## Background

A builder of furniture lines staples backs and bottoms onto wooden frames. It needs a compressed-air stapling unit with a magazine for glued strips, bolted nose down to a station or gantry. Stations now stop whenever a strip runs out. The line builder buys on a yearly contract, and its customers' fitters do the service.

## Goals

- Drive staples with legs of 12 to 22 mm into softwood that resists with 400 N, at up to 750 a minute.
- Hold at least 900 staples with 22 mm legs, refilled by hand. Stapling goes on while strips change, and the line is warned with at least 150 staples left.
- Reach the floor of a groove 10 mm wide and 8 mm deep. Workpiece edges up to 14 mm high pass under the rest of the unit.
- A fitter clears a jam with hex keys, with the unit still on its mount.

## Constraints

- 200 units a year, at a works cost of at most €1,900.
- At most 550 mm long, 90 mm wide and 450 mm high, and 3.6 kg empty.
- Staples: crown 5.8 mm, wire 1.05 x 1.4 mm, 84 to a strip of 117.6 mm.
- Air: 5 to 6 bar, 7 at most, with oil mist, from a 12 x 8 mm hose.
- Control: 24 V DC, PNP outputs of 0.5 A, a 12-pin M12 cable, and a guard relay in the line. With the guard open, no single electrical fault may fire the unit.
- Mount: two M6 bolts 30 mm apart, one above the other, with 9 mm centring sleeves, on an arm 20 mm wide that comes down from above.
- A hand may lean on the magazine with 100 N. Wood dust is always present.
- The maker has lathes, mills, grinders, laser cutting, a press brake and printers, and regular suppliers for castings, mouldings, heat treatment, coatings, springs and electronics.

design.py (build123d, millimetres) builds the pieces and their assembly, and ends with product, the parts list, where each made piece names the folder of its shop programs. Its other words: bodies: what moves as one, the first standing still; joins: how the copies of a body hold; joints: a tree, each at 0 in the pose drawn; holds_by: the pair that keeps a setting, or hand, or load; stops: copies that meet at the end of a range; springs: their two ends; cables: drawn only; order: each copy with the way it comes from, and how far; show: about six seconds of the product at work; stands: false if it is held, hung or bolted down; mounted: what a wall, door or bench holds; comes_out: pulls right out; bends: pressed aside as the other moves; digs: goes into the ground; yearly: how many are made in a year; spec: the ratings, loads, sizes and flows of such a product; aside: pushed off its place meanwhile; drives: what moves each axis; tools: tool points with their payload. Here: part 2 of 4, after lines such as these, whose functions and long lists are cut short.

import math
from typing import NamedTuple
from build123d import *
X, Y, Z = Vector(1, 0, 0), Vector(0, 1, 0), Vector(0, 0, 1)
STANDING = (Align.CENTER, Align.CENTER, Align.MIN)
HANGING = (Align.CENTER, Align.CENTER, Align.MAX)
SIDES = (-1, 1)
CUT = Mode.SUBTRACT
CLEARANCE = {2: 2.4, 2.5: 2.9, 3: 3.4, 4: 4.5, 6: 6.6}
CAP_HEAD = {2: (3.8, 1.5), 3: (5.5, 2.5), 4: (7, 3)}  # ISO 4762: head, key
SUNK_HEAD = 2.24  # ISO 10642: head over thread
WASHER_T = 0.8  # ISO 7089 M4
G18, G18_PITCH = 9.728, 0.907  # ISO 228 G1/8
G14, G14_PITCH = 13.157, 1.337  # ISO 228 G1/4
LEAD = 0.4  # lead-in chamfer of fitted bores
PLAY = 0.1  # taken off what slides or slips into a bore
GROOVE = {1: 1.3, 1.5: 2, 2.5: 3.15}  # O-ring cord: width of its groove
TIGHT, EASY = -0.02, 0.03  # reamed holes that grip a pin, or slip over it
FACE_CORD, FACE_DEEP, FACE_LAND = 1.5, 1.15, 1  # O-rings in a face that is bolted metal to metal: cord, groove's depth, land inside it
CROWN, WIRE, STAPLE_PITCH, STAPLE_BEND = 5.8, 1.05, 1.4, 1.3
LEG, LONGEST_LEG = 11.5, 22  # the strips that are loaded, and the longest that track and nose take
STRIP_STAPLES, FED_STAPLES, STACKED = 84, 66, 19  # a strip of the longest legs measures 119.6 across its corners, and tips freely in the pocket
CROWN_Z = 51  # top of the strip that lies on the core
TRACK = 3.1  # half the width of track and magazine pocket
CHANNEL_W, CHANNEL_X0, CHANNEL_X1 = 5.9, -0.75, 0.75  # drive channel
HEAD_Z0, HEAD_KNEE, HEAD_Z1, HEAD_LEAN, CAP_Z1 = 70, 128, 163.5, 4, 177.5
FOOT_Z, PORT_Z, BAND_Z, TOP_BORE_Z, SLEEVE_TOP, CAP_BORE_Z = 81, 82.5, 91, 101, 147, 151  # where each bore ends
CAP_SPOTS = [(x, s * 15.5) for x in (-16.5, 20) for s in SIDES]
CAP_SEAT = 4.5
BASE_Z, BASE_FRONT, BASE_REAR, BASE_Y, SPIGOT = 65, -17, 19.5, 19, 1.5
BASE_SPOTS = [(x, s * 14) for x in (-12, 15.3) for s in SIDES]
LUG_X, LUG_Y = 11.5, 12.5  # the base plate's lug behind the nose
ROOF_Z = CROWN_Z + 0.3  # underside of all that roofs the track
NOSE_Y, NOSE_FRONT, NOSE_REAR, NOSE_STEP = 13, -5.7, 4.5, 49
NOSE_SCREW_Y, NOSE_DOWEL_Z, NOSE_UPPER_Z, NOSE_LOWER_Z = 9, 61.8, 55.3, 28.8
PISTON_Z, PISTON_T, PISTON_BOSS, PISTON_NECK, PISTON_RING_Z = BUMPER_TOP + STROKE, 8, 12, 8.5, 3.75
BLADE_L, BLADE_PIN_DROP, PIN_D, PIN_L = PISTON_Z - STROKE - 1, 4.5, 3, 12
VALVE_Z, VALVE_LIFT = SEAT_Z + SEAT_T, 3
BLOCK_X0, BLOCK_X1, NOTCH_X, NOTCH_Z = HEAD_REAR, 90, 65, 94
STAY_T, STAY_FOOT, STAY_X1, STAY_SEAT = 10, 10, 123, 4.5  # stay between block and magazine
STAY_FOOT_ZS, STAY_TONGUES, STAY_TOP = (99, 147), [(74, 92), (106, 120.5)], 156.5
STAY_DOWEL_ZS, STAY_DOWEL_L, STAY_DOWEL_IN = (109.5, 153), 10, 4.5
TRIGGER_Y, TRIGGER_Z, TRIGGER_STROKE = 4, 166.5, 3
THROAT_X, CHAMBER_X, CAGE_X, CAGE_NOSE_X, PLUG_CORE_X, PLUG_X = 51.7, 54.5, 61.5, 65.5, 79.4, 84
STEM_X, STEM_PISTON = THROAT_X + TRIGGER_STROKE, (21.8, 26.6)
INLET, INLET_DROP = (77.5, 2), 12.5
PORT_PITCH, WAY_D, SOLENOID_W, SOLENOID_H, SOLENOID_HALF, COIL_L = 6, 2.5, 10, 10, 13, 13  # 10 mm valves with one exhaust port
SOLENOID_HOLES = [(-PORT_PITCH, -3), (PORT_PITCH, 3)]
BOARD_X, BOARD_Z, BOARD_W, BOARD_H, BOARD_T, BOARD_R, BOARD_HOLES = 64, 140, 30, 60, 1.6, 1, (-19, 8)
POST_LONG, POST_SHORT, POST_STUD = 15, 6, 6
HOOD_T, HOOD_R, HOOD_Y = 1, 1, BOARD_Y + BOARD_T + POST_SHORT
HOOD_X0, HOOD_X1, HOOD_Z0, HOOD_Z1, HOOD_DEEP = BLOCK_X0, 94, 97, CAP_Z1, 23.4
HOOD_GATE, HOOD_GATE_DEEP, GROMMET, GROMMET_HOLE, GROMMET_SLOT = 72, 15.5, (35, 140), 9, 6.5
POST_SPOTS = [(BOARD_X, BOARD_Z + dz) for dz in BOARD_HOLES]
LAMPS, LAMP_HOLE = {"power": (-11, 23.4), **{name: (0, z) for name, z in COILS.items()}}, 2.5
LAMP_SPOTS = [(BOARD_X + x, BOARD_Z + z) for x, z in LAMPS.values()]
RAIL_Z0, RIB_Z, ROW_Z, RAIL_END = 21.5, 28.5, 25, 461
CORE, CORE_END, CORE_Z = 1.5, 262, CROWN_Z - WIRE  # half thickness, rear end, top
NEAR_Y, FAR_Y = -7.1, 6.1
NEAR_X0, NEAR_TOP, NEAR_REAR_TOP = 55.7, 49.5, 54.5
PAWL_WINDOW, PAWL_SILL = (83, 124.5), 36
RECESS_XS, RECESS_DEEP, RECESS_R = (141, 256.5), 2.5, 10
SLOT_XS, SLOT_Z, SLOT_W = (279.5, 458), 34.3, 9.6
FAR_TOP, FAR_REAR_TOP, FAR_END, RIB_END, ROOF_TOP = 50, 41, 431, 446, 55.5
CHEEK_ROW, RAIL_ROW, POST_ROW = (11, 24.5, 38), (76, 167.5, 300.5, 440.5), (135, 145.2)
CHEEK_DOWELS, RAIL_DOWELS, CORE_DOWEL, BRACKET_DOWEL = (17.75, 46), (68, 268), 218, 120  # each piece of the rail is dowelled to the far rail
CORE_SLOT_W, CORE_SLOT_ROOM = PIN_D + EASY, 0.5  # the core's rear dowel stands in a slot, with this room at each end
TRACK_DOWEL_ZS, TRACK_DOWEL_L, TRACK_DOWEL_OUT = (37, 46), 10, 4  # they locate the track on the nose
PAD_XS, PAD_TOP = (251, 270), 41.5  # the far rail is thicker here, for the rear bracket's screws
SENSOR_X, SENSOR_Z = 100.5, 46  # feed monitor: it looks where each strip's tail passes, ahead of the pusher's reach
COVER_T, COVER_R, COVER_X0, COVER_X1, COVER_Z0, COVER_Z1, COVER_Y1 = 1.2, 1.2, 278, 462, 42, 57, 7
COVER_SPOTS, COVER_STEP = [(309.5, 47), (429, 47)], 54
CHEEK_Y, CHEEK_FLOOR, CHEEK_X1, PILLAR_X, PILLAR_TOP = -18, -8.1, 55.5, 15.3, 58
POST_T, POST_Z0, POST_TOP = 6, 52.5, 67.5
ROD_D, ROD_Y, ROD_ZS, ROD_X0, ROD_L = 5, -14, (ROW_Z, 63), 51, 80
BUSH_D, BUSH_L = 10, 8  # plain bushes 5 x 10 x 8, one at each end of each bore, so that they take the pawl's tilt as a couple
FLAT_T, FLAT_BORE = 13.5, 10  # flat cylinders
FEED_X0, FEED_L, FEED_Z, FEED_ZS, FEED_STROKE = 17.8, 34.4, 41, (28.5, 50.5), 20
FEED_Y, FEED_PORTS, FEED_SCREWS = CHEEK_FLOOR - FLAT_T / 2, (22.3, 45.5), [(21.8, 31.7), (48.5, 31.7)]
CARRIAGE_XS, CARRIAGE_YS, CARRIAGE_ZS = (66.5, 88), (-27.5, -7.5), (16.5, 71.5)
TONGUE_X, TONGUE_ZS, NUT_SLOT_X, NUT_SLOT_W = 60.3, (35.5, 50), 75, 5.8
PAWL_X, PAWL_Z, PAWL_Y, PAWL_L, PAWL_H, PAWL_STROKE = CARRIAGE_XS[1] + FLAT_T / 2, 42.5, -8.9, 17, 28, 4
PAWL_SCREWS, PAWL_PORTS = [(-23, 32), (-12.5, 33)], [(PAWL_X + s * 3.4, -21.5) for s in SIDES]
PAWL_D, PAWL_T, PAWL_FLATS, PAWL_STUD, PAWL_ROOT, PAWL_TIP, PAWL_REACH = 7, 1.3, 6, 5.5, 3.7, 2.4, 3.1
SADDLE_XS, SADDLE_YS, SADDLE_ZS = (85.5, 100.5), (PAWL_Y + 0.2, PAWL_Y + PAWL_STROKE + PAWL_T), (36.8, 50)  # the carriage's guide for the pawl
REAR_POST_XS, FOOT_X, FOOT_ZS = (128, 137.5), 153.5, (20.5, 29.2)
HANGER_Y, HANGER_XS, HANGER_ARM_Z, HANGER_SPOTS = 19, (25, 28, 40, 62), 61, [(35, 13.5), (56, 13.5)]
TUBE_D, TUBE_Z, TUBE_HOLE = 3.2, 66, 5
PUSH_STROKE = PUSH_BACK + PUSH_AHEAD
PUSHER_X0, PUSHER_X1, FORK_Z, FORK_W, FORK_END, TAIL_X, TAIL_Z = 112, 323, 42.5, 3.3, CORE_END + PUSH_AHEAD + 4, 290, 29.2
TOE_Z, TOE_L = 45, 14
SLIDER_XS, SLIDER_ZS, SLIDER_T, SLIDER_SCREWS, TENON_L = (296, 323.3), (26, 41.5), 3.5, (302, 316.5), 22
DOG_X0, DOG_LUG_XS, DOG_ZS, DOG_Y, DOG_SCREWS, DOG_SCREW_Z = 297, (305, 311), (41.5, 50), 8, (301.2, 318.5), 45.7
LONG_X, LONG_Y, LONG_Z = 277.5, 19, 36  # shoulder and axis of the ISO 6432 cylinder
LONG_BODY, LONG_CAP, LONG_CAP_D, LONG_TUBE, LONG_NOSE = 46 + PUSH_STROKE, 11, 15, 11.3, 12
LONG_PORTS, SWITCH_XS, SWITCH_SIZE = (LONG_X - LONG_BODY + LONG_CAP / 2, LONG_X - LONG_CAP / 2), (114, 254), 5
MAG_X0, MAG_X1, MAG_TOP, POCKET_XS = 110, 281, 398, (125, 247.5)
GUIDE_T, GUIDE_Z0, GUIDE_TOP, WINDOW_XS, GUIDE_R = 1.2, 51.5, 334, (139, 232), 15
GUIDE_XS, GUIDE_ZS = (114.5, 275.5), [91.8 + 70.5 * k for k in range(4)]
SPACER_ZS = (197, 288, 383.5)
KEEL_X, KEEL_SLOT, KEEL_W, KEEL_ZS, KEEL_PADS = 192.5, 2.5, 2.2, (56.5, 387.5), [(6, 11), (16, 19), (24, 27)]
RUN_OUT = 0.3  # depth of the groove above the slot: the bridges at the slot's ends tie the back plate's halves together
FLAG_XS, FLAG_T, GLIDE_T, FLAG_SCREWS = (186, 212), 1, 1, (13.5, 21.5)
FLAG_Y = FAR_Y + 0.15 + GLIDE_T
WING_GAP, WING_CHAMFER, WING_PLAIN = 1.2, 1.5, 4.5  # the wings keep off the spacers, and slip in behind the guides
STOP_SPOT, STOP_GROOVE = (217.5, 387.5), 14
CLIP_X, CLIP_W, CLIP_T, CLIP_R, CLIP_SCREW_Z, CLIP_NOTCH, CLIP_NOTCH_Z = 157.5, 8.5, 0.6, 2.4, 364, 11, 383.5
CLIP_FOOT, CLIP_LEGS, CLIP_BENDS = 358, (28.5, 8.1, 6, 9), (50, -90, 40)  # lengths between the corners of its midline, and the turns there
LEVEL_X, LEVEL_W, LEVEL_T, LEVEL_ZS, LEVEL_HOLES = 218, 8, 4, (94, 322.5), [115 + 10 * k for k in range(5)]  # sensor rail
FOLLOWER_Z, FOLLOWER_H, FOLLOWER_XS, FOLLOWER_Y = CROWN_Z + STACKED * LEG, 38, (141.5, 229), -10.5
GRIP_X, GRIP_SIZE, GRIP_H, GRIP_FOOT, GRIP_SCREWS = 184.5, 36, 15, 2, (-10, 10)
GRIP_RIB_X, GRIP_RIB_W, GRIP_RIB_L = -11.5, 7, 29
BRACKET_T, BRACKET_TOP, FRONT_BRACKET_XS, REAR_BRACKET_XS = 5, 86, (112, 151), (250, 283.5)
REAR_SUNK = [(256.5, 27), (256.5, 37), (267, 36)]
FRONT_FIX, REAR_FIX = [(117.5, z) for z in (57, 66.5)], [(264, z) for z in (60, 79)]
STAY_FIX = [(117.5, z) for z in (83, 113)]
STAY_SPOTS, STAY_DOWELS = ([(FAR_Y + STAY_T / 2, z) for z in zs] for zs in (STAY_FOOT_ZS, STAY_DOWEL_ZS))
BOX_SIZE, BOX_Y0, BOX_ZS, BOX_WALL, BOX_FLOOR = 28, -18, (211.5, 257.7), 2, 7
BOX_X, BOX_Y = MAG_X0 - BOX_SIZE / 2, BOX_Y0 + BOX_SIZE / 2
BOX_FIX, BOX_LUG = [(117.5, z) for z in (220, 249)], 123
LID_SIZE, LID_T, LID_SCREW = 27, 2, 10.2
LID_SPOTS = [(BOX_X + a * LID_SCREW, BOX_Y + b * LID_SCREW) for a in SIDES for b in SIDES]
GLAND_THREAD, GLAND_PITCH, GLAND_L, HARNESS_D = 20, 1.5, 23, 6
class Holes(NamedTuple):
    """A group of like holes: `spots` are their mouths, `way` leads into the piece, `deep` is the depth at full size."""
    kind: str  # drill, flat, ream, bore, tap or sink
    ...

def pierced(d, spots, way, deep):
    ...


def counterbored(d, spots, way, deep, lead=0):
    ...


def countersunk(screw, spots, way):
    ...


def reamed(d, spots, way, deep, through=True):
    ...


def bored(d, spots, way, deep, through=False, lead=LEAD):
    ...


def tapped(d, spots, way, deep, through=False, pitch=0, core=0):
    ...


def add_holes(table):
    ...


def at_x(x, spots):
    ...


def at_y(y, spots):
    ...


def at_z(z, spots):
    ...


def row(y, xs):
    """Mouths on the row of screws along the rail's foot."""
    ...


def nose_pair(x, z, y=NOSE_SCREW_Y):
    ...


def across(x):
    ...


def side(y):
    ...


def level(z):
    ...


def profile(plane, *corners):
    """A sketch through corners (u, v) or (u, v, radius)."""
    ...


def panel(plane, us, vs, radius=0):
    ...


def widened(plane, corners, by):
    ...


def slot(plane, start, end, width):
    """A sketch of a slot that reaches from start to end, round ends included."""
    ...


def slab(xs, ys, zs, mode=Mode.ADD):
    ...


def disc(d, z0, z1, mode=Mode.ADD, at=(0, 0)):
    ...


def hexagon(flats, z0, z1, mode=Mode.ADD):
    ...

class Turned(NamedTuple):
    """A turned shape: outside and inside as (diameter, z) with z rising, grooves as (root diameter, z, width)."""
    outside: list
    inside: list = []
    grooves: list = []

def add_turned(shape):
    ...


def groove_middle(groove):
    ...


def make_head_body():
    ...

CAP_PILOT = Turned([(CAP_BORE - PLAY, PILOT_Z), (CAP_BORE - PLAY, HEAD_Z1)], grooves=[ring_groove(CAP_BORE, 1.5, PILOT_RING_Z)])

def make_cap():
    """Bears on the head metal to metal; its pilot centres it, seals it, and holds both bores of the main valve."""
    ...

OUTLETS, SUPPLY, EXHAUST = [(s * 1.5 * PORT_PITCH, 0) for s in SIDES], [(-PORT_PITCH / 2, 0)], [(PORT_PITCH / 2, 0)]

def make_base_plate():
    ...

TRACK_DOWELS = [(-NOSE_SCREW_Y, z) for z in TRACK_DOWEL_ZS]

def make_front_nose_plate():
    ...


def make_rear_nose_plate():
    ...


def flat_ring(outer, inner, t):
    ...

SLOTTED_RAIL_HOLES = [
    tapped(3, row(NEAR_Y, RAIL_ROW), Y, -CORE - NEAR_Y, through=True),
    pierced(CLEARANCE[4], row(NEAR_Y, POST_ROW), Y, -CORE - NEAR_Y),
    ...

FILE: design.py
def make_slotted_rail():
    with BuildPart() as rail:
        top = [(RAIL_END, NEAR_REAR_TOP), (MAG_X1 + 0.5, NEAR_REAR_TOP), (MAG_X1 + 0.5, NEAR_TOP, 3.2), (PAWL_WINDOW[1], NEAR_TOP), (PAWL_WINDOW[1], PAWL_SILL, 3.2),
               (PAWL_WINDOW[0], PAWL_SILL, 3.2), (PAWL_WINDOW[0], ROOF_TOP), (NEAR_X0, ROOF_TOP)]
        extrude(profile(side(NEAR_Y), (NEAR_X0, RAIL_Z0), (RAIL_END, RAIL_Z0), *top), -TRACK - NEAR_Y, Y)
        slab((NEAR_X0, RIB_END), (-TRACK, -CORE), (RAIL_Z0, RIB_Z))  # rib that spaces it from core and far rail
        recess = (RECESS_XS[0], ROOF_TOP), (RECESS_XS[0], RIB_Z + 1, RECESS_R), (RECESS_XS[1], RIB_Z + 1, RECESS_R), (RECESS_XS[1], ROOF_TOP)
        extrude(profile(side(NEAR_Y), *recess), RECESS_DEEP, Y, mode=CUT)
        extrude(slot(side(NEAR_Y), (SLOT_XS[0], SLOT_Z), (SLOT_XS[1], SLOT_Z), SLOT_W), -TRACK - NEAR_Y, Y, mode=CUT)
        add_holes(SLOTTED_RAIL_HOLES)
    return rail.part


FAR_RAIL_HOLES = [
    pierced(CLEARANCE[3], row(-TRACK, CHEEK_ROW + RAIL_ROW), Y, TRACK + FAR_Y),
    pierced(CLEARANCE[4], row(CORE, POST_ROW), Y, FAR_Y - CORE),
    reamed(PIN_D + TIGHT, row(CORE, [*CHEEK_DOWELS, RAIL_DOWELS[0], BRACKET_DOWEL, CORE_DOWEL]), Y, FAR_Y - CORE),
    reamed(PIN_D + TIGHT, row(-CORE, RAIL_DOWELS[1:]), Y, FAR_Y + CORE),
    tapped(4, at_y(-CORE, REAR_SUNK), Y, FAR_Y + CORE, through=True),
    tapped(5, [(SENSOR_X, TRACK, SENSOR_Z)], Y, FAR_Y - TRACK, through=True, pitch=0.5),
]


def make_far_rail():
    """The track's far wall, with the ribs that space it and the roof over the front of the track"""
    with BuildPart() as rail:
        roof = (LUG_X + 0.5, MAG_X0 - 0.5)
        top = [(RIB_END, RIB_Z), (FAR_END, RIB_Z, 3.2), (FAR_END, FAR_REAR_TOP), (MAG_X1 + 3, FAR_REAR_TOP, 3.2), (MAG_X1 + 3, FAR_TOP),
               (roof[1] - 3.2, FAR_TOP, 3.2), (roof[1] - 3.2, ROOF_TOP), (roof[0] + 3.2, ROOF_TOP), (roof[0] + 3.2, FAR_TOP, 3.2), (NOSE_REAR, FAR_TOP)]
        extrude(profile(side(TRACK), (NOSE_REAR, RAIL_Z0), (RIB_END, RAIL_Z0), *top), FAR_Y - TRACK, Y)
        x0, x1 = roof[0] + 6.4, roof[1] - 6.4
        extrude(profile(side(TRACK), (x0, ROOF_Z), (x1 - 4, ROOF_Z), (x1, ROOF_Z + 1), (x1, ROOF_TOP), (x0, ROOF_TOP)), 2 * TRACK - 0.1, -Y)  # with a ramp for the strip
        rib = (NOSE_REAR, RAIL_Z0), (PAD_XS[1], RAIL_Z0), (PAD_XS[1], PAD_TOP), (PAD_XS[0], PAD_TOP), (PAD_XS[0], RIB_Z, 3.2), (NOSE_REAR, RIB_Z)
        extrude(profile(side(CORE), *rib), TRACK - CORE, Y)
        pad = (PAD_XS[1] + PAD_TOP - RIB_Z, RIB_Z, 3.2), (PAD_XS[1], PAD_TOP), (PAD_XS[0], PAD_TOP)
        extrude(profile(side(-CORE), (PAD_XS[0], RAIL_Z0), (RIB_END, RAIL_Z0), (RIB_END, RIB_Z), *pad), TRACK + CORE, Y)
        add_holes(FAR_RAIL_HOLES)
    return rail.part


CORE_X0 = CHANNEL_X1 + 0.35  # its nose stays behind the blade's way
CORE_HOLES = [reamed(PIN_D + EASY, [(CHEEK_DOWELS[0], ROW_Z, 0)], Z, 2 * CORE)._replace(lead=0)]


def make_core():
    """The blade on which the strips and the pusher's fork ride. It lies flat: its y is the product's z"""
    with BuildPart() as core:
        nose = [(CORE_X0, CORE_Z), (CORE_X0, CROWN_Z - LONGEST_LEG + 3), (NOSE_REAR + 0.2, RIB_Z + 0.5), (NOSE_REAR + 0.2, RAIL_Z0)]
        tail = [(PAD_XS[0] - 0.5, RAIL_Z0), (PAD_XS[0] - 0.5, PAD_TOP + 0.5), (CORE_END, PAD_TOP + 0.5), (CORE_END, CORE_Z - 1), (CORE_END - 2, CORE_Z)]
        extrude(profile(Plane.XY, *nose, *tail), 2 * CORE, Z)
        for x0, x1 in ((12, 50), (54, 82), (120, 162), (166, 208), (212, 244)):  # lightening windows; it stays whole along most of the rail's window
            extrude(panel(Plane.XY, (x0, x1), (RIB_Z + 2, FORK_Z + 1), 3), 2 * CORE, Z, mode=CUT)
        for d, xs in ((CLEARANCE[3], (*CHEEK_ROW, *RAIL_ROW[:2], CHEEK_DOWELS[1], RAIL_DOWELS[0])), (CLEARANCE[4], POST_ROW)):
            for x in xs:  # notches for the rail's screws and dowels
                extrude(slot(Plane.XY, (x, RAIL_Z0 - d), (x, ROW_Z + d / 2), d), 2 * CORE, Z, mode=CUT)
        ends = [(CORE_DOWEL + s * (CORE_SLOT_W / 2 + CORE_SLOT_ROOM), ROW_Z) for s in SIDES]
        extrude(slot(Plane.XY, *ends, CORE_SLOT_W), 2 * CORE, Z, mode=CUT)  # the rear dowel sets only the height
        add_holes(CORE_HOLES)  # the front dowel sets height and length
    return core.part


def make_rail_cover():
    inner_y, inner_z = NEAR_Y, COVER_Z1 - COVER_T
    with BuildPart() as cover:
        section = (inner_y - COVER_T, COVER_Z0), (inner_y, COVER_Z0), (inner_y, inner_z, COVER_R), (COVER_Y1, inner_z), (COVER_Y1, COVER_Z1), (inner_y - COVER_T, COVER_Z1, COVER_R + COVER_T)
        extrude(profile(across(COVER_X0), *section), COVER_X1 - COVER_X0, X)
        slab((COVER_X0, MAG_X1 + 0.5), (inner_y - COVER_T, COVER_Y1), (COVER_STEP, COVER_Z1), CUT)  # clears the magazine
        add_holes([pierced(CLEARANCE[4], at_y(inner_y, COVER_SPOTS), -Y, COVER_T)])
    return cover.part


HANGER_SEAT_Z = HEAD_Z0 - 9
HANGER_HOLES = [
    pierced(CLEARANCE[3], row(HANGER_Y, CHEEK_ROW[:2]), -Y, HANGER_Y - FAR_Y),
    tapped(3, nose_pair(NOSE_REAR, NOSE_LOWER_Z)[1:], X, 5.3, core=6.3),
    pierced(CLEARANCE[4], at_z(HEAD_Z0, HANGER_SPOTS), -Z, HEAD_Z0 - HANGER_SEAT_Z),
    counterbored(7.5, at_z(ROOF_Z, HANGER_SPOTS[:1]), Z, HANGER_SEAT_Z - ROOF_Z),
    pierced(TUBE_HOLE, [(FEED_PORTS[1], HANGER_Y, TUBE_Z)], -Y, HANGER_Y - FAR_Y),
]


def make_hanger():
    """Ties the rail to the underside of head and valve block"""
    neck, leg, knee, end = HANGER_XS
    with BuildPart() as hanger:
        outline = [(NOSE_REAR, RAIL_Z0), (leg, RAIL_Z0), (leg, ROOF_Z, 3.2), (knee, ROOF_Z), (knee, HANGER_ARM_Z, 3.2), (end, HANGER_ARM_Z), (end, HEAD_Z0), (neck, HEAD_Z0), (neck, FAR_TOP, 3.2), (NOSE_REAR, FAR_TOP)]
        extrude(profile(side(FAR_Y), *outline), HANGER_Y - FAR_Y, Y)
        add_holes(HANGER_HOLES)
    return hanger.part


BRACKET_Y = FAR_Y + BRACKET_T


def bracket_holes(fix, dowel):
    return [pierced(CLEARANCE[4], at_y(BRACKET_Y, fix), -Y, BRACKET_T), reamed(PIN_D + EASY, row(BRACKET_Y, [dowel]), -Y, BRACKET_T)]


FRONT_BRACKET_HOLES = bracket_holes(FRONT_FIX, BRACKET_DOWEL) + [tapped(4, row(BRACKET_Y, POST_ROW), -Y, BRACKET_T, through=True)]
REAR_BRACKET_HOLES = bracket_holes(REAR_FIX, RAIL_DOWELS[1]) + [
    pierced(CLEARANCE[4], at_y(BRACKET_Y, REAR_SUNK), -Y, BRACKET_T),
    countersunk(4, at_y(BRACKET_Y, REAR_SUNK), -Y),
    pierced(LONG_NOSE + 0.2, [(REAR_BRACKET_XS[1], LONG_Y, LONG_Z)], -X, REAR_BRACKET_XS[1] - LONG_X),
]


def make_front_bracket():
    """Joins magazine and rail"""
    x0, x1 = FRONT_BRACKET_XS
    top = STAY_TONGUES[0][0] - 1
    with BuildPart() as bracket:
        outline = (x0, RAIL_Z0, 3), (x1, RAIL_Z0), (x1, FAR_TOP, 6), (POCKET_XS[0], top, 3), (x0, top, 3)
        extrude(profile(side(FAR_Y), *outline), BRACKET_T, Y)
        add_holes(FRONT_BRACKET_HOLES)
    return bracket.part


def make_rear_bracket():
    """Joins magazine and rail, and holds the long cylinder by its nose"""
    x0, x1 = REAR_BRACKET_XS
    with BuildPart() as bracket:
        outline = (x0, RAIL_Z0), (x1, RAIL_Z0), (x1, FAR_TOP), (REAR_FIX[1][0] + 7, BRACKET_TOP, 3), (REAR_FIX[1][0] - 7, BRACKET_TOP, 3), (x0, FAR_TOP, 6)
        extrude(profile(side(FAR_Y), *outline), BRACKET_T, Y)
        slab((LONG_X, x1), (FAR_Y, LONG_Y + 9.5), (RAIL_Z0 + 5, LONG_Z + 9.5))
        add_holes(REAR_BRACKET_HOLES)
    return bracket.part


STAY_HOLES = [
    reamed(PIN_D + EASY, at_x(BLOCK_X1, STAY_DOWELS), X, STAY_DOWEL_L - STAY_DOWEL_IN + 0.5, through=False),
    pierced(CLEARANCE[4], at_x(BLOCK_X1, STAY_SPOTS), X, STAY_FOOT),
    pierced(CLEARANCE[4], at_y(FAR_Y + STAY_T, STAY_FIX), -Y, STAY_T),
    counterbored(7.5, at_y(FAR_Y + STAY_T, STAY_FIX), -Y, STAY_SEAT),
]


def make_stay():
    """Ties the magazine's front edge to the valve block, so that a push on the magazine doesn't twist the rail"""
    back = BLOCK_X1 + STAY_FOOT
    (z0, z1), (z2, z3) = STAY_TONGUES
    with BuildPart() as stay:
        outline = (BLOCK_X1, z0), (STAY_X1, z0), (STAY_X1, z1), (back, z1, 3.2), (back, z2, 3.2), (STAY_X1, z2), (STAY_X1, z3), (back, z3, 3.2), (back, STAY_TOP), (BLOCK_X1, STAY_TOP)
        extrude(profile(side(FAR_Y), *outline), STAY_T, Y)
        add_holes(STAY_HOLES)
    return stay.part


# ================================================================ front feeder
ROD_SPOTS = [(ROD_Y, z) for z in ROD_ZS]
CHEEK_HOLES = [
    tapped(3, row(-CORE, CHEEK_ROW), -Y, 10.5, through=True, core=-CORE - CHEEK_Y),
    tapped(3, at_y(CHEEK_FLOOR, FEED_SCREWS), Y, -TRACK - CHEEK_FLOOR, through=True),
    tapped(3, nose_pair(NOSE_REAR, NOSE_LOWER_Z)[:1], X, 5.3, core=6.3),
    reamed(PIN_D + EASY, row(-CORE, CHEEK_DOWELS), -Y, 5, through=False),
    reamed(PIN_D + TIGHT, at_x(NOSE_REAR, TRACK_DOWELS), X, TRACK_DOWEL_L - TRACK_DOWEL_OUT, through=False),
    reamed(ROD_D + EASY, at_x(CHEEK_X1, ROD_SPOTS[:1]), -X, POST_T, through=False),
    reamed(ROD_D + EASY, at_x(CHEEK_X1, ROD_SPOTS[1:]), -X, POST_T),
]


def make_feeder_cheek():
    with BuildPart() as cheek:
        slab((NOSE_REAR, CHEEK_X1), (CHEEK_FLOOR, -TRACK), (RAIL_Z0, ROOF_TOP))  # the track's near wall
        slab((NOSE_REAR, CHEEK_X1), (-TRACK, -CORE), (RAIL_Z0, RIB_Z))
        frame = (NOSE_REAR, RAIL_Z0), (CHEEK_X1, RAIL_Z0), (CHEEK_X1, RIB_Z - 0.1), (PILLAR_X, RIB_Z - 0.1, 3.2), (PILLAR_X, PILLAR_TOP), (NOSE_REAR, PILLAR_TOP, 1.5)
        extrude(profile(side(CHEEK_Y), *frame), CHEEK_FLOOR - CHEEK_Y, Y)
        slab((CHEEK_X1 - POST_T, CHEEK_X1), (CHEEK_Y, -TRACK), (POST_Z0, POST_TOP))  # front post of the upper rod
        relief = (0, ROOF_Z - 0.3), (LUG_X + 0.5, ROOF_Z - 0.3), (LUG_X + 0.5, PILLAR_TOP), (0, PILLAR_TOP)
        extrude(profile(side(-LUG_Y - 0.3), *relief), LUG_Y, Y, mode=CUT)  # room for the base plate's lug
        add_holes(CHEEK_HOLES)
    return cheek.part


CARRIAGE_HOLES = [
    bored(BUSH_D + TIGHT, at_x(CARRIAGE_XS[0], ROD_SPOTS), X, CARRIAGE_XS[1] - CARRIAGE_XS[0], through=True),
    tapped(4, [(TONGUE_X, FEED_Y, FEED_Z)], X, 9.2),
    pierced(CLEARANCE[3], at_x(CARRIAGE_XS[1], PAWL_SCREWS[:1]), -X, CARRIAGE_XS[1] - NUT_SLOT_X),
    tapped(3, at_x(CARRIAGE_XS[1], PAWL_SCREWS[1:]), -X, 5.3, core=6.2),
    reamed(PAWL_D, [(PAWL_X, SADDLE_YS[1], PAWL_Z)], -Y, SADDLE_YS[1] - SADDLE_YS[0]),
]
BUSH_MOUTHS = Holes("sink", BUSH_D + 2 * LEAD, at_x(CARRIAGE_XS[1], ROD_SPOTS), -X, BUSH_D / 2 + LEAD)
NUT_SLOT_Y, NUT_SLOT_Z = PAWL_SCREWS[0][0] + 4, PAWL_SCREWS[0][1]


def make_carriage():
    with BuildPart() as carriage:
        slab(CARRIAGE_XS, CARRIAGE_YS, CARRIAGE_ZS)
        slab((TONGUE_X, CARRIAGE_XS[0]), (CARRIAGE_YS[0], CHEEK_FLOOR - 1), TONGUE_ZS)  # takes the feeder cylinder's rod
        slab(SADDLE_XS, SADDLE_YS, SADDLE_ZS)  # takes the feeding force off the pawl cylinder's rod
        nut_slot = slot(across(NUT_SLOT_X), (CARRIAGE_YS[0] - NUT_SLOT_W, NUT_SLOT_Z), (NUT_SLOT_Y, NUT_SLOT_Z), NUT_SLOT_W)
        extrude(nut_slot, NUT_SLOT_X - TONGUE_X, -X, mode=CUT)
        add_holes([*CARRIAGE_HOLES, BUSH_MOUTHS])
    return carriage.part


ROD_POST_HOLES = [
    counterbored(ROD_D + 0.05, at_x(REAR_POST_XS[0], ROD_SPOTS), X, ROD_X0 + ROD_L + 0.3 - REAR_POST_XS[0], lead=LEAD),
    pierced(CLEARANCE[4], row(CHEEK_Y, POST_ROW), Y, NEAR_Y - CHEEK_Y),
]


def make_rod_post():
    x0, x1 = REAR_POST_XS
    with BuildPart() as post:
        outline = (x0, FOOT_ZS[0]), (FOOT_X, FOOT_ZS[0]), (FOOT_X, FOOT_ZS[1]), (x1, FOOT_ZS[1], 1.6), (x1, POST_TOP), (x0, POST_TOP)
        extrude(profile(side(CHEEK_Y), *outline), NEAR_Y - CHEEK_Y, Y)
        add_holes(ROD_POST_HOLES)
    return post.part


PAWL_FIT = PAWL_D - PLAY
PAWL = Turned(
    [(2.2, -PAWL_STUD), (3, 0.4 - PAWL_STUD), (3, 0), (PAWL_FIT, 0), (PAWL_FIT, PAWL_T), (PAWL_ROOT, PAWL_T), (PAWL_TIP, PAWL_REACH)],
    grooves=[(2.3, -1.3, 1.3)])


def make_pawl():
    """Its tip steps in behind the last staple's near leg, and tapers by 20 degrees so that two strips can't pinch it fast; its M3 stud screws into the cylinder's rod"""
    with BuildPart() as pawl:
        add_turned(PAWL)
        for s in SIDES:
            slab((-PAWL_D, PAWL_D), (s * PAWL_FLATS / 2, s * PAWL_D), (0, PAWL_T), CUT)
    return pawl.part


# ================================================================ strip pusher
SLIDER_SPOTS, DOG_SPOTS = [(x, SLOT_Z) for x in SLIDER_SCREWS], [(x, DOG_SCREW_Z) for x in DOG_SCREWS]
PUSHER_HOLES = [tapped(4, at_y(-CROWN / 2, SLIDER_SPOTS + DOG_SPOTS), Y, CROWN, through=True)]


def make_pusher():
    """Has the section of a strip in front, so that it straddles the core and carries the stack"""
    with BuildPart() as pusher:
        toe = (PUSHER_X0, TOE_Z), (PUSHER_X0 + TOE_L, TOE_Z, 6), (PUSHER_X0 + TOE_L + 8, FORK_Z)  # lets the pawl in beneath it
        outline = *toe, (TAIL_X - 10, FORK_Z, 6), (TAIL_X + 3, TAIL_Z), (PUSHER_X1, TAIL_Z), (PUSHER_X1, CROWN_Z), (PUSHER_X0 + 2, CROWN_Z), (PUSHER_X0, CROWN_Z - 0.4)
        extrude(profile(side(-CROWN / 2), *outline), CROWN, Y)
        extrude(slot(level(FORK_Z), (PUSHER_X0 - FORK_W, 0), (FORK_END, 0), FORK_W), CORE_Z + 0.05 - FORK_Z, Z, mode=CUT)
        add_holes(PUSHER_HOLES)
    return pusher.part


SLIDER_Y = NEAR_Y - PLAY - SLIDER_T
SLIDER_HOLES = [pierced(CLEARANCE[4], at_y(-CROWN / 2, SLIDER_SPOTS), -Y, -CROWN / 2 - SLIDER_Y)]


def make_slider():
    middle = sum(SLIDER_SCREWS) / 2
    with BuildPart() as slider:
        extrude(panel(side(SLIDER_Y), SLIDER_XS, SLIDER_ZS, 1.5), SLIDER_T, Y)
        tenon = slot(side(NEAR_Y - PLAY), (middle - TENON_L / 2, SLOT_Z), (middle + TENON_L / 2, SLOT_Z), SLOT_W - 2 * PLAY)
        extrude(tenon, PLAY - NEAR_Y - CROWN / 2, Y)
        add_holes(SLIDER_HOLES)
    return slider.part


DOG_LUG = DOG_LUG_XS[1] - DOG_LUG_XS[0]
DOG_HOLES = [pierced(CLEARANCE[4], at_y(DOG_Y, DOG_SPOTS), -Y, DOG_Y - CROWN / 2), tapped(4, [(DOG_LUG_XS[0], LONG_Y, LONG_Z)], X, DOG_LUG, through=True)]


def make_dog():
    """Reaches over the far rail from the pusher to the long cylinder's rod"""
    with BuildPart() as dog:
        slab((DOG_X0, PUSHER_X1), (CROWN / 2, DOG_Y), DOG_ZS)
        lug = (DOG_Y, DOG_ZS[0]), (DOG_Y + 3.5, DOG_ZS[0], 4.2), (LONG_Y - 4.5, LONG_Z - 5, 2), (LONG_Y + 5, LONG_Z - 5, 3), (LONG_Y + 5, LONG_Z + 5, 3), (DOG_Y + 5, DOG_ZS[1], 3), (DOG_Y, DOG_ZS[1])
        extrude(profile(across(DOG_LUG_XS[0]), *lug), DOG_LUG, X)
        add_holes(DOG_HOLES)
    return dog.part


# ================================================================ magazine
SPACER_SPOTS = [[(x, z) for z in SPACER_ZS] for x in GUIDE_XS]
GUIDE_SPOTS = [[(x, z) for z in GUIDE_ZS] for x in GUIDE_XS]
LEVEL_SPOTS = [(LEVEL_X, z) for z in LEVEL_ZS]
BACK_T, BACK_POCKET = FAR_Y - TRACK, 1.5
BACK_PLATE_HOLES = [
    pierced(CLEARANCE[4], at_y(TRACK, sum(SPACER_SPOTS + GUIDE_SPOTS, []) + FRONT_FIX + REAR_FIX + STAY_FIX + BOX_FIX), Y, BACK_T),
    tapped(4, at_y(TRACK, [STOP_SPOT]), Y, BACK_T, through=True),
    tapped(3, [(CLIP_X, TRACK, CLIP_SCREW_Z)], Y, BACK_T, through=True),
    pierced(CLEARANCE[3], at_y(TRACK, LEVEL_SPOTS), Y, BACK_T),
    countersunk(3, at_y(TRACK, LEVEL_SPOTS), Y),
]
# lightening pockets in its far face: x from and to, z from, pitch, count
BACK_CELLS = [((126, 184), 90, 53, 5), ((225, 269), 90, 51, 6)]


def make_back_plate():
    with BuildPart() as plate:
        slab((MAG_X0, MAG_X1), (TRACK, FAR_Y), (FAR_TOP, MAG_TOP))
        extrude(slot(side(TRACK), (KEEL_X, KEEL_ZS[0]), (KEEL_X, KEEL_ZS[1]), KEEL_SLOT), BACK_T, Y, mode=CUT)
        slab((KEEL_X - KEEL_SLOT / 2, KEEL_X + KEEL_SLOT / 2), (TRACK, TRACK + RUN_OUT), (KEEL_ZS[1] - KEEL_SLOT, MAG_TOP), CUT)  # the slot runs out as a groove
        extrude(slot(side(TRACK), (CLIP_X, CLIP_NOTCH_Z), (CLIP_X, MAG_TOP + CLIP_NOTCH), CLIP_NOTCH), BACK_T, Y, mode=CUT)
        for xs, z0, pitch, count in BACK_CELLS:
            for k in range(count):
                extrude(panel(side(FAR_Y), xs, (z0 + k * pitch, z0 + (k + 1) * pitch - 3), 8), BACK_POCKET, -Y, mode=CUT)
        add_holes(BACK_PLATE_HOLES)
    return plate.part


FRONT_SPACER_HOLES = [tapped(4, at_y(TRACK, SPACER_SPOTS[0] + GUIDE_SPOTS[0] + FRONT_FIX + STAY_FIX + BOX_FIX), -Y, 2 * TRACK, through=True)]
REAR_SPACER_HOLES = [tapped(4, at_y(TRACK, SPACER_SPOTS[1] + GUIDE_SPOTS[1] + REAR_FIX), -Y, 2 * TRACK, through=True)]

def spacer(xs, pocket_xs, pockets, holes):
    with BuildPart() as bar:
        slab(xs, (-TRACK, TRACK), (ROOF_Z, MAG_TOP))
        for zs in pockets:  # lightening pockets towards the back plate
            extrude(panel(side(TRACK), pocket_xs, zs, 4.5), 2 * TRACK - 1.5, -Y, mode=CUT)
        add_holes(holes)
    return bar.part


def make_front_spacer():
    return spacer((MAG_X0, POCKET_XS[0]), (MAG_X0 + 2, POCKET_XS[0] - 2), [(254, 283), (308, 378)], FRONT_SPACER_HOLES)


def make_rear_spacer():
    return spacer((POCKET_XS[1], MAG_X1), (POCKET_XS[1] + 2.5, GUIDE_XS[1] - 4), [(85, 186), (189, 290), (293, 395)], REAR_SPACER_HOLES)


def guide(outer, inner, spots):
    """Lies flat: its y is the product's z."""
    with BuildPart() as sheet:
        extrude(profile(Plane.XY, (outer, GUIDE_Z0), (inner, GUIDE_Z0, 1), (inner, GUIDE_TOP, GUIDE_R), (outer, GUIDE_TOP, 1.5)), GUIDE_T, Z)
        add_holes([pierced(CLEARANCE[4], at_z(0, spots), Z, GUIDE_T)])
    return sheet.part


def make_front_guide():
    return guide(MAG_X0, WINDOW_XS[0], GUIDE_SPOTS[0])


def make_rear_guide():
    return guide(MAG_X1 - 0.5, WINDOW_XS[1], GUIDE_SPOTS[1])


FOLLOWER_BACK, FOLLOWER_TOP, GRIP_Z = CROWN / 2, FOLLOWER_Z + FOLLOWER_H, FOLLOWER_Z + FOLLOWER_H / 2
FLAG_SPOTS = [(KEEL_X, FOLLOWER_Z + dz) for dz in FLAG_SCREWS]
GRIP_SPOTS, GRIP_SEAT = [(GRIP_X - 6, GRIP_Z + dz) for dz in GRIP_SCREWS], 6.4
FOLLOWER_HOLES = [
    tapped(2, at_y(FOLLOWER_BACK, FLAG_SPOTS), -Y, 5.8),
    pierced(CLEARANCE[3], at_y(FOLLOWER_BACK, GRIP_SPOTS), -Y, FOLLOWER_BACK - FOLLOWER_Y),
    counterbored(6.5, at_y(FOLLOWER_BACK, GRIP_SPOTS), -Y, GRIP_SEAT),
]


WING_XS = POCKET_XS[0] + WING_GAP, POCKET_XS[1] - WING_GAP
WING_EDGES = [(POCKET_XS[0] - 2, FOLLOWER_XS[0] - WING_PLAIN), (POCKET_XS[1] + 2, FOLLOWER_XS[1] + WING_PLAIN)]


def make_follower():
    (x0, x1), zs = WING_XS, (FOLLOWER_Z, FOLLOWER_TOP)
    with BuildPart() as follower:
        wings = (x0, zs[0]), (x1 - 4, zs[0]), (x1, zs[0] + 1.2), (x1, zs[1]), (x0, zs[1])  # the pusher slips in under the ramp at the rear
        extrude(profile(side(-FOLLOWER_BACK), *wings), 2 * FOLLOWER_BACK, Y)
        for outer, inner in WING_EDGES:  # chamfer of each wing's lower front edge; it runs out before the body
            edge = (-FOLLOWER_BACK, zs[0]), (WING_CHAMFER - FOLLOWER_BACK, zs[0]), (-FOLLOWER_BACK, zs[0] + WING_CHAMFER)
            extrude(profile(across(min(outer, inner)), *edge), abs(inner - outer), X, mode=CUT)
            add_holes([Holes("sink", 2 * WING_CHAMFER + 1, [(inner, -FOLLOWER_BACK, zs[0] - 0.5)], Y, WING_CHAMFER + 0.5)])
        slab(FOLLOWER_XS, (FOLLOWER_Y, 0), zs)
        for z0, z1 in KEEL_PADS:  # keel, in three pads
            extrude(slot(side(FOLLOWER_BACK), (KEEL_X, FOLLOWER_Z + z0), (KEEL_X, FOLLOWER_Z + z1), KEEL_W), FLAG_Y - FOLLOWER_BACK, Y)
        extrude(slot(side(FOLLOWER_BACK), (STOP_SPOT[0], FOLLOWER_TOP - STOP_GROOVE), (STOP_SPOT[0], FOLLOWER_TOP + 8), 8), 4.2, -Y, mode=CUT)  # for the stop screw
        extrude(panel(side(FOLLOWER_BACK), (FOLLOWER_XS[0] + 3, GRIP_X - 13), (FOLLOWER_Z + 3, FOLLOWER_TOP - 2.2), 3.5), 10, -Y, mode=CUT)  # the parking clip catches under its rim
        add_holes(FOLLOWER_HOLES)
    return follower.part


def make_flag():
    """Keeps the follower on the back plate and trips the level sensor. It lies flat, from the follower's lower edge"""
    with BuildPart() as flag:
        extrude(panel(Plane.XY, FLAG_XS, (0, FOLLOWER_H), 2), FLAG_T, Z)
        add_holes([pierced(CLEARANCE[2], [(KEEL_X, z, 0) for z in FLAG_SCREWS], Z, FLAG_T)])
    return flag.part


def make_glide_pad():
    """Sits over the keel, under the flag, and slides dry on the back plate. It lies as the flag does"""
    with BuildPart() as pad:
        extrude(panel(Plane.XY, FLAG_XS, (0, FOLLOWER_H), 2), GLIDE_T, Z)
        extrude(slot(Plane.XY, (KEEL_X, KEEL_PADS[0][0] - PLAY), (KEEL_X, KEEL_PADS[-1][1] + PLAY), KEEL_W + 2 * PLAY), GLIDE_T, Z, mode=CUT)
    return pad.part


def make_grip():
    """Stands on its foot: its y is the product's z."""
    half = GRIP_SIZE / 2
    with BuildPart() as rib:  # for the thumb
        extrude(slot(level(GRIP_FOOT), (GRIP_RIB_X, -GRIP_RIB_L / 2), (GRIP_RIB_X, GRIP_RIB_L / 2), GRIP_RIB_W), GRIP_H + 1.5 - GRIP_FOOT, Z)
        fillet(rib.edges().group_by(Axis.Z)[-1], 2)
    with BuildPart() as grip:
        extrude(profile(Plane.XY, (1 - half, 0.5 - half, 6), (half - 1.5, 0.5 - half, half - 3), (half - 1.5, half - 0.5, half - 3), (1 - half, half - 0.5, 6)), GRIP_H, Z)
        fillet(grip.edges().group_by(Axis.Z)[-1], 3)
        with Locations((-6, 0, GRIP_H + 14)):
            Sphere(19, rotation=(0, 90, 0), mode=CUT)  # hollow for the fingertip
        add(rib.part)
        extrude(panel(Plane.XY, (-half, half), (-half, half), 6.5), GRIP_FOOT, Z)
        add_holes([counterbored(2.3, [(x - GRIP_X, z - GRIP_Z, 0) for x, z in GRIP_SPOTS], Z, 8)])
    return grip.part


def clip_midline():
    """Corners (y, z) of the parking clip: foot, lead-in, catch and tongue."""
    corners, heading = [Vector(FAR_Y + CLIP_T / 2, CLIP_FOOT)], 90
    for length, turn in zip(CLIP_LEGS, (*CLIP_BENDS, 0)):
        corners.append(corners[-1] + Vector(length, 0).rotate(Axis.Z, heading))
        heading += turn
    return corners


def make_parking_clip():
    with BuildPart() as clip:
        with BuildSketch(across(CLIP_X - CLIP_W / 2)):
            with BuildLine():
                FilletPolyline(*clip_midline(), radius=CLIP_R + CLIP_T / 2)
            trace(line_width=CLIP_T)
        extrude(amount=CLIP_W, dir=X)
        add_holes([pierced(CLEARANCE[3], [(CLIP_X, FAR_Y, CLIP_SCREW_Z)], Y, CLIP_T)])
    return clip.part


SENSOR_RAIL_HOLES = [tapped(3, at_y(FAR_Y + LEVEL_T, LEVEL_SPOTS + [(LEVEL_X, z) for z in LEVEL_HOLES]), -Y, LEVEL_T, through=True)]


def make_sensor_rail():
    """Stiffens the back plate beside its slot, and carries the level sensor at a choice of heights"""
    with BuildPart() as rail:
        slab((LEVEL_X - LEVEL_W / 2, LEVEL_X + LEVEL_W / 2), (FAR_Y, FAR_Y + LEVEL_T), (LEVEL_ZS[0] - 5, LEVEL_ZS[1] + 5))
        add_holes(SENSOR_RAIL_HOLES)
    return rail.part


BOX_Y1 = BOX_Y0 + BOX_SIZE
BOX_HOLES = [
    counterbored(BOX_SIZE - 2 * BOX_WALL, [(BOX_X, BOX_Y, BOX_ZS[1])], -Z, BOX_ZS[1] - BOX_ZS[0] - BOX_FLOOR),
    tapped(GLAND_THREAD, [(BOX_X, BOX_Y, BOX_ZS[0])], Z, BOX_FLOOR, through=True, pitch=GLAND_PITCH),  # gland M20 x 1.5
    tapped(2.5, at_z(BOX_ZS[1], LID_SPOTS), -Z, 5),
    pierced(CLEARANCE[4], at_y(BOX_Y1, BOX_FIX), -Y, BOX_Y1 - FAR_Y),
]


def make_connector_box():
    with BuildPart() as box:
        slab((MAG_X0 - BOX_SIZE, MAG_X0), (BOX_Y0, BOX_Y1), BOX_ZS)
        slab((MAG_X0, BOX_LUG), (FAR_Y, BOX_Y1), BOX_ZS)  # lug behind the back plate
        add_holes(BOX_HOLES)
    return box.part


LID_MOUTHS = [(x - BOX_X, y - BOX_Y, LID_T) for x, y in LID_SPOTS]
LID_HOLES = [pierced(CLEARANCE[2.5], LID_MOUTHS, -Z, LID_T), countersunk(2.5, LID_MOUTHS, -Z), pierced(16.25, [(0, 0, LID_T)], -Z, LID_T)]  # M12 socket with an M16 shank


def make_box_lid():
    with BuildPart() as lid:
        extrude(panel(Plane.XY, (-LID_SIZE / 2, LID_SIZE / 2), (-LID_SIZE / 2, LID_SIZE / 2), 1.5), LID_T, Z)
        add_holes(LID_HOLES)
    return lid.part


# ================================================================ board and its cover
def make_board():
    """Its x is the product's -x, its y the product's z."""
    with BuildPart() as board:
        extrude(panel(Plane.XY, (-BOARD_W / 2, BOARD_W / 2), (-BOARD_H / 2, BOARD_H / 2), BOARD_R), BOARD_T, Z)
        add_holes([pierced(3.2, [(0, z, 0) for z in BOARD_HOLES], Z, BOARD_T)])
    return board.part


HOOD_CORNER = HOOD_R + HOOD_T + 1  # the four flanges stop this far from the corners


def make_valve_cover():
    top, rim, bend = HOOD_Y + HOOD_T, HOOD_Y + HOOD_T - HOOD_DEEP, HOOD_R + HOOD_T

    def channel(a, b):
        return (a, rim), (a, top, bend), (b, top, bend), (b, rim), (b - HOOD_T, rim), (b - HOOD_T, HOOD_Y, HOOD_R), (a + HOOD_T, HOOD_Y, HOOD_R), (a + HOOD_T, rim)

    with BuildPart() as cover:
        extrude(profile(level(HOOD_Z0 + HOOD_CORNER), *channel(HOOD_X0, HOOD_X1)), HOOD_Z1 - HOOD_Z0 - 2 * HOOD_CORNER, Z)
        extrude(profile(across(HOOD_X0 + HOOD_CORNER), *[(c[1], c[0], *c[2:]) for c in channel(HOOD_Z0, HOOD_Z1)]), HOOD_X1 - HOOD_X0 - 2 * HOOD_CORNER, X)
        slab((HOOD_X0, HOOD_GATE), (rim, rim + HOOD_GATE_DEEP), (HOOD_Z0, HOOD_Z0 + HOOD_T), CUT)  # way for tubes and sensor leads
        slab((HOOD_X1 - HOOD_T, HOOD_X1), (rim, GROMMET[0]), [GROMMET[1] + s * GROMMET_SLOT / 2 for s in SIDES], CUT)  # the cover comes off the harness here
        add_holes([pierced(CLEARANCE[3], at_y(top, POST_SPOTS), -Y, HOOD_T), pierced(LAMP_HOLE, at_y(top, LAMP_SPOTS), -Y, HOOD_T), pierced(GROMMET_HOLE, at_x(HOOD_X1, [GROMMET]), -X, HOOD_T)])
    return cover.part


# ================================================================ bought parts: outer sizes and mounting only
def make_cap_screw(d, length):
    head, key = CAP_HEAD[d]
    with BuildPart() as screw:
        disc(head, 0, d)
        chamfer(screw.edges().group_by(Axis.Z)[-1], d / 10)
        disc(d, -length, 0)
        hexagon(key, 0.45 * d, d, CUT)
    return screw.part


def make_sunk_screw(d, length):
    head = SUNK_HEAD * d
    with BuildPart() as screw:
        add_turned(Turned([(d, -length), (d, (d - head) / 2), (head, 0)]))
        hexagon(2 * d / 3, -0.44 * d, 0, CUT)
    return screw.part


def make_button_screw(d, length):
    rim, height = 0.95 * d, 0.55 * d  # ISO 7380
    with BuildPart() as screw:
        revolve(profile(Plane.XZ, (0, -length), (d / 2, -length), (d / 2, 0), (rim, 0), (rim, height, 0.85 * height), (0, height)), Axis.Z)
        hexagon(d / 2 + 0.5, 0.4 * height, height, CUT)
    return screw.part


def make_tapping_screw(length):
    with BuildPart() as screw:  # 2.9
        revolve(profile(Plane.XZ, (0, -length), (0.3, -length), (1.45, 2.3 - length), (1.45, 0), (2.75, 0), (2.75, 2.4, 1), (0, 2.4)), Axis.Z)
    return screw.part


def make_nut(d, flats, height):
    with BuildPart() as nut:
        hexagon(flats, 0, height)
        disc(d, 0, height, CUT)
    return nut.part


def make_pin(d, length):
    with BuildPart() as pin:
        disc(d, 0, length)
        chamfer(pin.edges().filter_by(GeomType.CIRCLE), 0.3)
    return pin.part


def make_o_ring(bore, cord):
    with BuildPart() as ring:
        Torus((bore + cord) / 2, cord / 2)
    return ring.part


def make_room_seal(corners):
    """An O-ring as it lies in the groove round an air room: its x is the product's y, its y the product's z."""
    path = widened(Plane.XY, corners, FACE_LAND + GROOVE[FACE_CORD] / 2).wire()
    with BuildPart() as ring:
        with BuildSketch(Plane(path @ 0, z_dir=path % 0)):
            Circle(FACE_CORD / 2)
        sweep(path=path)
    return ring.part


def make_guide_bush():
    with BuildPart() as bush:
        disc(BUSH_D, 0, BUSH_L)
        disc(ROD_D + EASY, 0, BUSH_L, CUT)
        for z in (0, BUSH_L - 0.5):  # the liner ends a little deeper
            disc(BUSH_D - 2, z, z + 0.5, CUT)
    return bush.part


def make_standoff(length, socket):
    with BuildPart() as post:
        hexagon(5.5, 0, length)
        disc(3, -POST_STUD, 0)
        disc(3, length - socket, length, CUT)
    return post.part


def make_barb(thread, flats, stud, collar, tall):
    """Barbed fitting for tube of 2 mm bore; it seats on z = 0."""
    with BuildPart() as barb:
        hexagon(flats, 0, collar)
        add_turned(Turned([(thread, -stud), (thread, 0), (2.2, 0), (2.2, tall - 2), (2.8, tall - 2), (2.2, tall)]))
        disc(1.5, -stud, tall, CUT)
    return barb.part


def make_silencer():
    with BuildPart() as silencer:
        hexagon(13, 0, 4.5)
        revolve(profile(Plane.XZ, (0, -6), (G18 / 2, -6), (G18 / 2, 4.5), (6.1, 4.5), (5.3, 22, 2.5), (0, 22)), Axis.Z)
        disc(6, -6, 18, CUT)
    return silencer.part


def make_small_silencer():
    with BuildPart() as silencer:
        hexagon(9, 0, 3)
        add_turned(Turned([(6, -4), (6, 3), (7.5, 3), (7.5, 4.2)]))
        disc(3.5, -4, 3, CUT)
    return silencer.part


def make_inlet_elbow():
    """Seats on z = 0; its socket for a 12 x 8 hose faces +x."""
    with BuildPart() as elbow:
        hexagon(14, 0, 4.5)
        disc(G14, -7, 0)
        disc(11, 0, INLET_DROP)
        with Locations(Plane((0, 0, INLET_DROP), z_dir=X)):
            with Locations((0, 0, -10.5)):
                Cylinder(7.75, 33, align=STANDING)
                Cylinder(6.75, 0.6, align=STANDING, mode=CUT)
            with Locations((0, 0, -4)):
                Cylinder(4, 12, align=STANDING, mode=CUT)
            with Locations((0, 0, 6)):
                Cylinder(6, 17, align=STANDING, mode=CUT)
        disc(7.5, -7, INLET_DROP, CUT)
    return elbow.part


def make_trigger_plug():
    with BuildPart() as plug:
        disc(14, PLUG_X - BLOCK_X1, 0)
        disc(18, 0, 3)
        hexagon(6, -2, 3, CUT)
    return plug.part


def make_solenoid_valve(half, coil, holes, ports, barbs=()):
    """10 mm valve that seats on z = 0, its coil towards +x."""
    with BuildPart() as valve:
        slab((-half, half), (-SOLENOID_W / 2, SOLENOID_W / 2), (0, SOLENOID_H))
        extrude(panel(across(half), (-SOLENOID_W / 2, SOLENOID_W / 2), (0.5, SOLENOID_H), 1.5), coil, X)
        add_holes([pierced(2.2, at_z(0, holes), Z, SOLENOID_H), counterbored(2, at_z(0, ports), Z, 3)])
        for height in barbs:
            with Locations(Plane((-half, 0, height), z_dir=-X)):
                Cylinder(1.1, 5, align=STANDING)
    return valve.part


def flat_cylinder_body(length, ys, stroke, rod, screws, ports):
    """Its rod leaves the origin along +z; ys are its lower and upper face."""
    with BuildPart() as body:
        extrude(panel(level(-length), (-FLAT_T / 2, FLAT_T / 2), ys, 0.6), length, Z)
        disc(FLAT_BORE, -4 - stroke - 6.2, -4, CUT)
        disc(rod + PLAY, -4, 0, CUT)
        revolve(panel(Plane.XZ, (4.3, 4.8), (-length, 0.4 - length)), Axis.Z, mode=CUT)  # seam of the end plug
        for s in SIDES:
            for y in (-4.3, 2.7):  # grooves of the drawn profile
                slab((s * (FLAT_T / 2 - 0.3), s * FLAT_T), (y - 0.3, y + 0.3), (-length, 0), CUT)
        add_holes([pierced(3.2, [(-FLAT_T / 2, y, z) for y, z in screws], X, FLAT_T), counterbored(3, [(x, ys[1], z) for x, z in ports], -Y, 3.5)])
    return body.part


def flat_cylinder_rod(stroke, rod, out):
    """Drawn fully in, its end `out` before the body."""
    disc(FLAT_BORE - 2 * PLAY, -4 - stroke - 6.1, -4 - stroke - 0.1)
    disc(rod, -4 - stroke - 0.1, out)


FEED_FRONT = FEED_X0 + FEED_L
FEED_SHOULDER = TONGUE_X - FEED_FRONT
FEED_PORT_SPOTS = [(0, x - FEED_FRONT) for x in FEED_PORTS]
PAWL_PORT_SPOTS = [(PAWL_X - x, y - PAWL_Y) for x, y in PAWL_PORTS]


def make_feed_cylinder_body():
    return flat_cylinder_body(FEED_L, [z - FEED_Z for z in FEED_ZS], FEED_STROKE, 4, [(z - FEED_Z, x - FEED_FRONT) for x, z in FEED_SCREWS], FEED_PORT_SPOTS)


def make_feed_cylinder_rod():
    with BuildPart() as rod:
        flat_cylinder_rod(FEED_STROKE, 4, FEED_SHOULDER + 8)
    return rod.part


def make_pawl_cylinder_body():
    return flat_cylinder_body(PAWL_L, (-PAWL_H / 2, PAWL_H / 2), PAWL_STROKE, 6, [(z - PAWL_Z, y - PAWL_Y) for y, z in PAWL_SCREWS], PAWL_PORT_SPOTS)


def make_pawl_cylinder_rod():
    with BuildPart() as rod:
        flat_cylinder_rod(PAWL_STROKE, 6, 0)
        disc(3, -6.5, 0, CUT)
    return rod.part


def make_long_cylinder_body():
    """ISO 6432, 10 mm bore: the shoulder behind its M12 x 1.25 nose lies on z = 0, the ports face +y."""
    with BuildPart() as body:
        disc(LONG_CAP_D, -LONG_CAP, 0)
        disc(LONG_CAP_D, -LONG_BODY, LONG_CAP - LONG_BODY)
        chamfer(body.edges().filter_by(GeomType.CIRCLE), 0.5)
        disc(LONG_TUBE, LONG_CAP - LONG_BODY, -LONG_CAP)
        disc(LONG_NOSE, 0, 12)
        disc(FLAT_BORE, LONG_CAP - LONG_BODY, -LONG_CAP, CUT)
        disc(4 + 2 * PLAY, -LONG_CAP, 12, CUT)
        add_holes([counterbored(5, [(0, LONG_CAP_D / 2, x - LONG_X) for x in LONG_PORTS], -Y, 5)])
    return body.part


def make_long_cylinder_rod():
    with BuildPart() as rod:
        disc(FLAT_BORE - 2 * PLAY, LONG_CAP - LONG_BODY + PLAY, -LONG_CAP - PUSH_STROKE - PLAY)
        disc(4, LONG_CAP - LONG_BODY + PLAY, 28)
    return rod.part


def make_cylinder_switch():
    """Magnetic switch that lies against a tube on the z axis."""
    with BuildPart() as switch:
        slab((LONG_TUBE / 2, LONG_TUBE / 2 + SWITCH_SIZE), (-SWITCH_SIZE / 2, SWITCH_SIZE / 2), (-10, 10))
    return switch.part


def make_switch_band():
    with BuildPart() as band:
        for wall, mode in ((0.5, Mode.ADD), (0, CUT)):
            disc(LONG_TUBE + 2 * wall, -3, 3, mode)
            slab((0, LONG_TUBE / 2 + SWITCH_SIZE + wall), (-SWITCH_SIZE / 2 - wall, SWITCH_SIZE / 2 + wall), (-3, 3), mode)
    return band.part


def make_feed_sensor():
    with BuildPart() as sensor:
        disc(5, 0, 20)
        disc(4, 20, 24)
    return sensor.part


def make_level_sensor():
    """Flat sensor that seats on z = 0; its face overhangs towards +x."""
    with BuildPart() as sensor:
        extrude(panel(Plane.XY, (-3.5, 13), (-9, 9), 1), 4.7, Z)
        add_holes([pierced(3.2, [(0, s * 5, 0) for s in SIDES], Z, 4.7)])
    return sensor.part


def make_gland():
    with BuildPart() as gland:
        disc(GLAND_THREAD, -6, 11.5)
        hexagon(22, 0, 4.3)
        revolve(profile(Plane.XZ, (0, 11.5), (10.8, 11.5), (10.8, GLAND_L, 3.5), (0, GLAND_L)), Axis.Z)
        hexagon(22, 14.5, 18.5)
        disc(HARNESS_D, -6, GLAND_L, CUT)
    return gland.part


def make_socket():
    """M12 A-coded panel socket with twelve contacts; its flange seats on z = 0."""
    with BuildPart() as socket:
        disc(20, 0, 4)
        chamfer(socket.edges().group_by(Axis.Z)[-1], 0.4)
        disc(16, -15, 0)
        disc(12, -5, 4, CUT)
        disc(8.4, -19, 3.5)
        with Locations((0, 0, 3.5)):
            with PolarLocations(3.15, 9):
                Cylinder(0.4, 6, align=HANGING, mode=CUT)
            with PolarLocations(1.2, 3):
                Cylinder(0.4, 6, align=HANGING, mode=CUT)
    return socket.part


def make_grommet():
    with BuildPart() as grommet:
        add_turned(Turned([(12, -HOOD_T - 1.5), (12, 1.5)], [(HARNESS_D, -HOOD_T - 1.5), (HARNESS_D, 1.5)], [(GROMMET_HOLE, -HOOD_T, HOOD_T)]))
    return grommet.part


def make_strip(staples):
    """Staples glued side by side along x, their crowns' top on z = 0."""
    outer, inner = CROWN / 2, CROWN / 2 - WIRE
    with BuildPart() as strip:
        section = (-outer, -LEG), (-outer, 0, STAPLE_BEND), (outer, 0, STAPLE_BEND), (outer, -LEG), (inner, -LEG), (inner, -WIRE), (-inner, -WIRE), (-inner, -LEG)
        extrude(profile(across(0), *section), staples * STAPLE_PITCH, X)
    return strip.part


# ================================================================ assembly
def facing(spot, way, x_dir=None):
    """Puts a piece's origin on `spot`, its z along `way`."""
    return Plane(spot, x_dir=x_dir, z_dir=way).location


def seated(piece, spots, way):
    return [facing(spot, way) * piece for spot in spots]


def ringed(ring, place, grooves):
    return [place * Pos(0, 0, groove_middle(groove)) * ring for groove in grooves]


AT_SLEEVE, AT_TOP_RING, AT_VALVE, AT_PISTON = (Pos(0, 0, z) for z in (FOOT_Z, SLEEVE_TOP, VALVE_Z, PISTON_Z))
AT_CAGE, AT_STEM = (facing((x, TRIGGER_Y, TRIGGER_Z), X, Y) for x in (CAGE_X, STEM_X))
AT_FEED = facing((FEED_FRONT, FEED_Y, FEED_Z), X, Y)
AT_PAWL = facing((PAWL_X, PAWL_Y, PAWL_Z), Y, -X)
AT_LONG = facing((LONG_X, LONG_Y, LONG_Z), X, Y)
FACE_X = BLOCK_X0 + FACE_DEEP / 2
LEVEL_Z = sum(LEVEL_HOLES[:2]) / 2
LID_TOP = BOX_ZS[1] + LID_T
SMALL_BARB, LARGE_BARB = (3, 4.5, 3, 2, 5.5), (5, 7, 4, 3, 7.5)

if __name__ == "__main__":
    m4 = {length: make_cap_screw(4, length) for length in (5, 6, 8, 10, 12, 14, 16, 20, 30, 50)}
    m3 = {length: make_cap_screw(3, length) for length in (4, 8, 12, 18, 30)}
    washer4 = flat_ring(9, 4.3, WASHER_T)
    ring34, ring3 = make_o_ring(34, 1.5), make_o_ring(3.2, 1)
    solenoid = make_solenoid_valve(SOLENOID_HALF, COIL_L, SOLENOID_HOLES, OUTLETS + SUPPLY + EXHAUST)
    small_barb, large_barb, strip = make_barb(*SMALL_BARB), make_barb(*LARGE_BARB), make_strip(STRIP_STAPLES)

    assembly = Compound(children=[
        Location() * make_head_body(),  # Head body-1
        Location() * make_cap(),  # Cap-1
        *ringed(make_o_ring(35, 1.5), Location(), CAP_PILOT.grooves),  # Cap O-ring
        *seated(m4[20], at_z(CAP_Z1 - CAP_SEAT, CAP_SPOTS), Z),  # Cap screw
        Location() * make_base_plate(),  # Base plate-1
        *seated(m4[12], at_z(BASE_Z, BASE_SPOTS), -Z),  # Base screw
        Location() * make_rear_nose_plate(),  # Rear nose plate-1
        Location() * make_front_nose_plate(),  # Front nose plate-1
        *seated(make_pin(PIN_D, 14), nose_pair(LUG_X - 14.4, NOSE_DOWEL_Z), X),  # Nose dowel
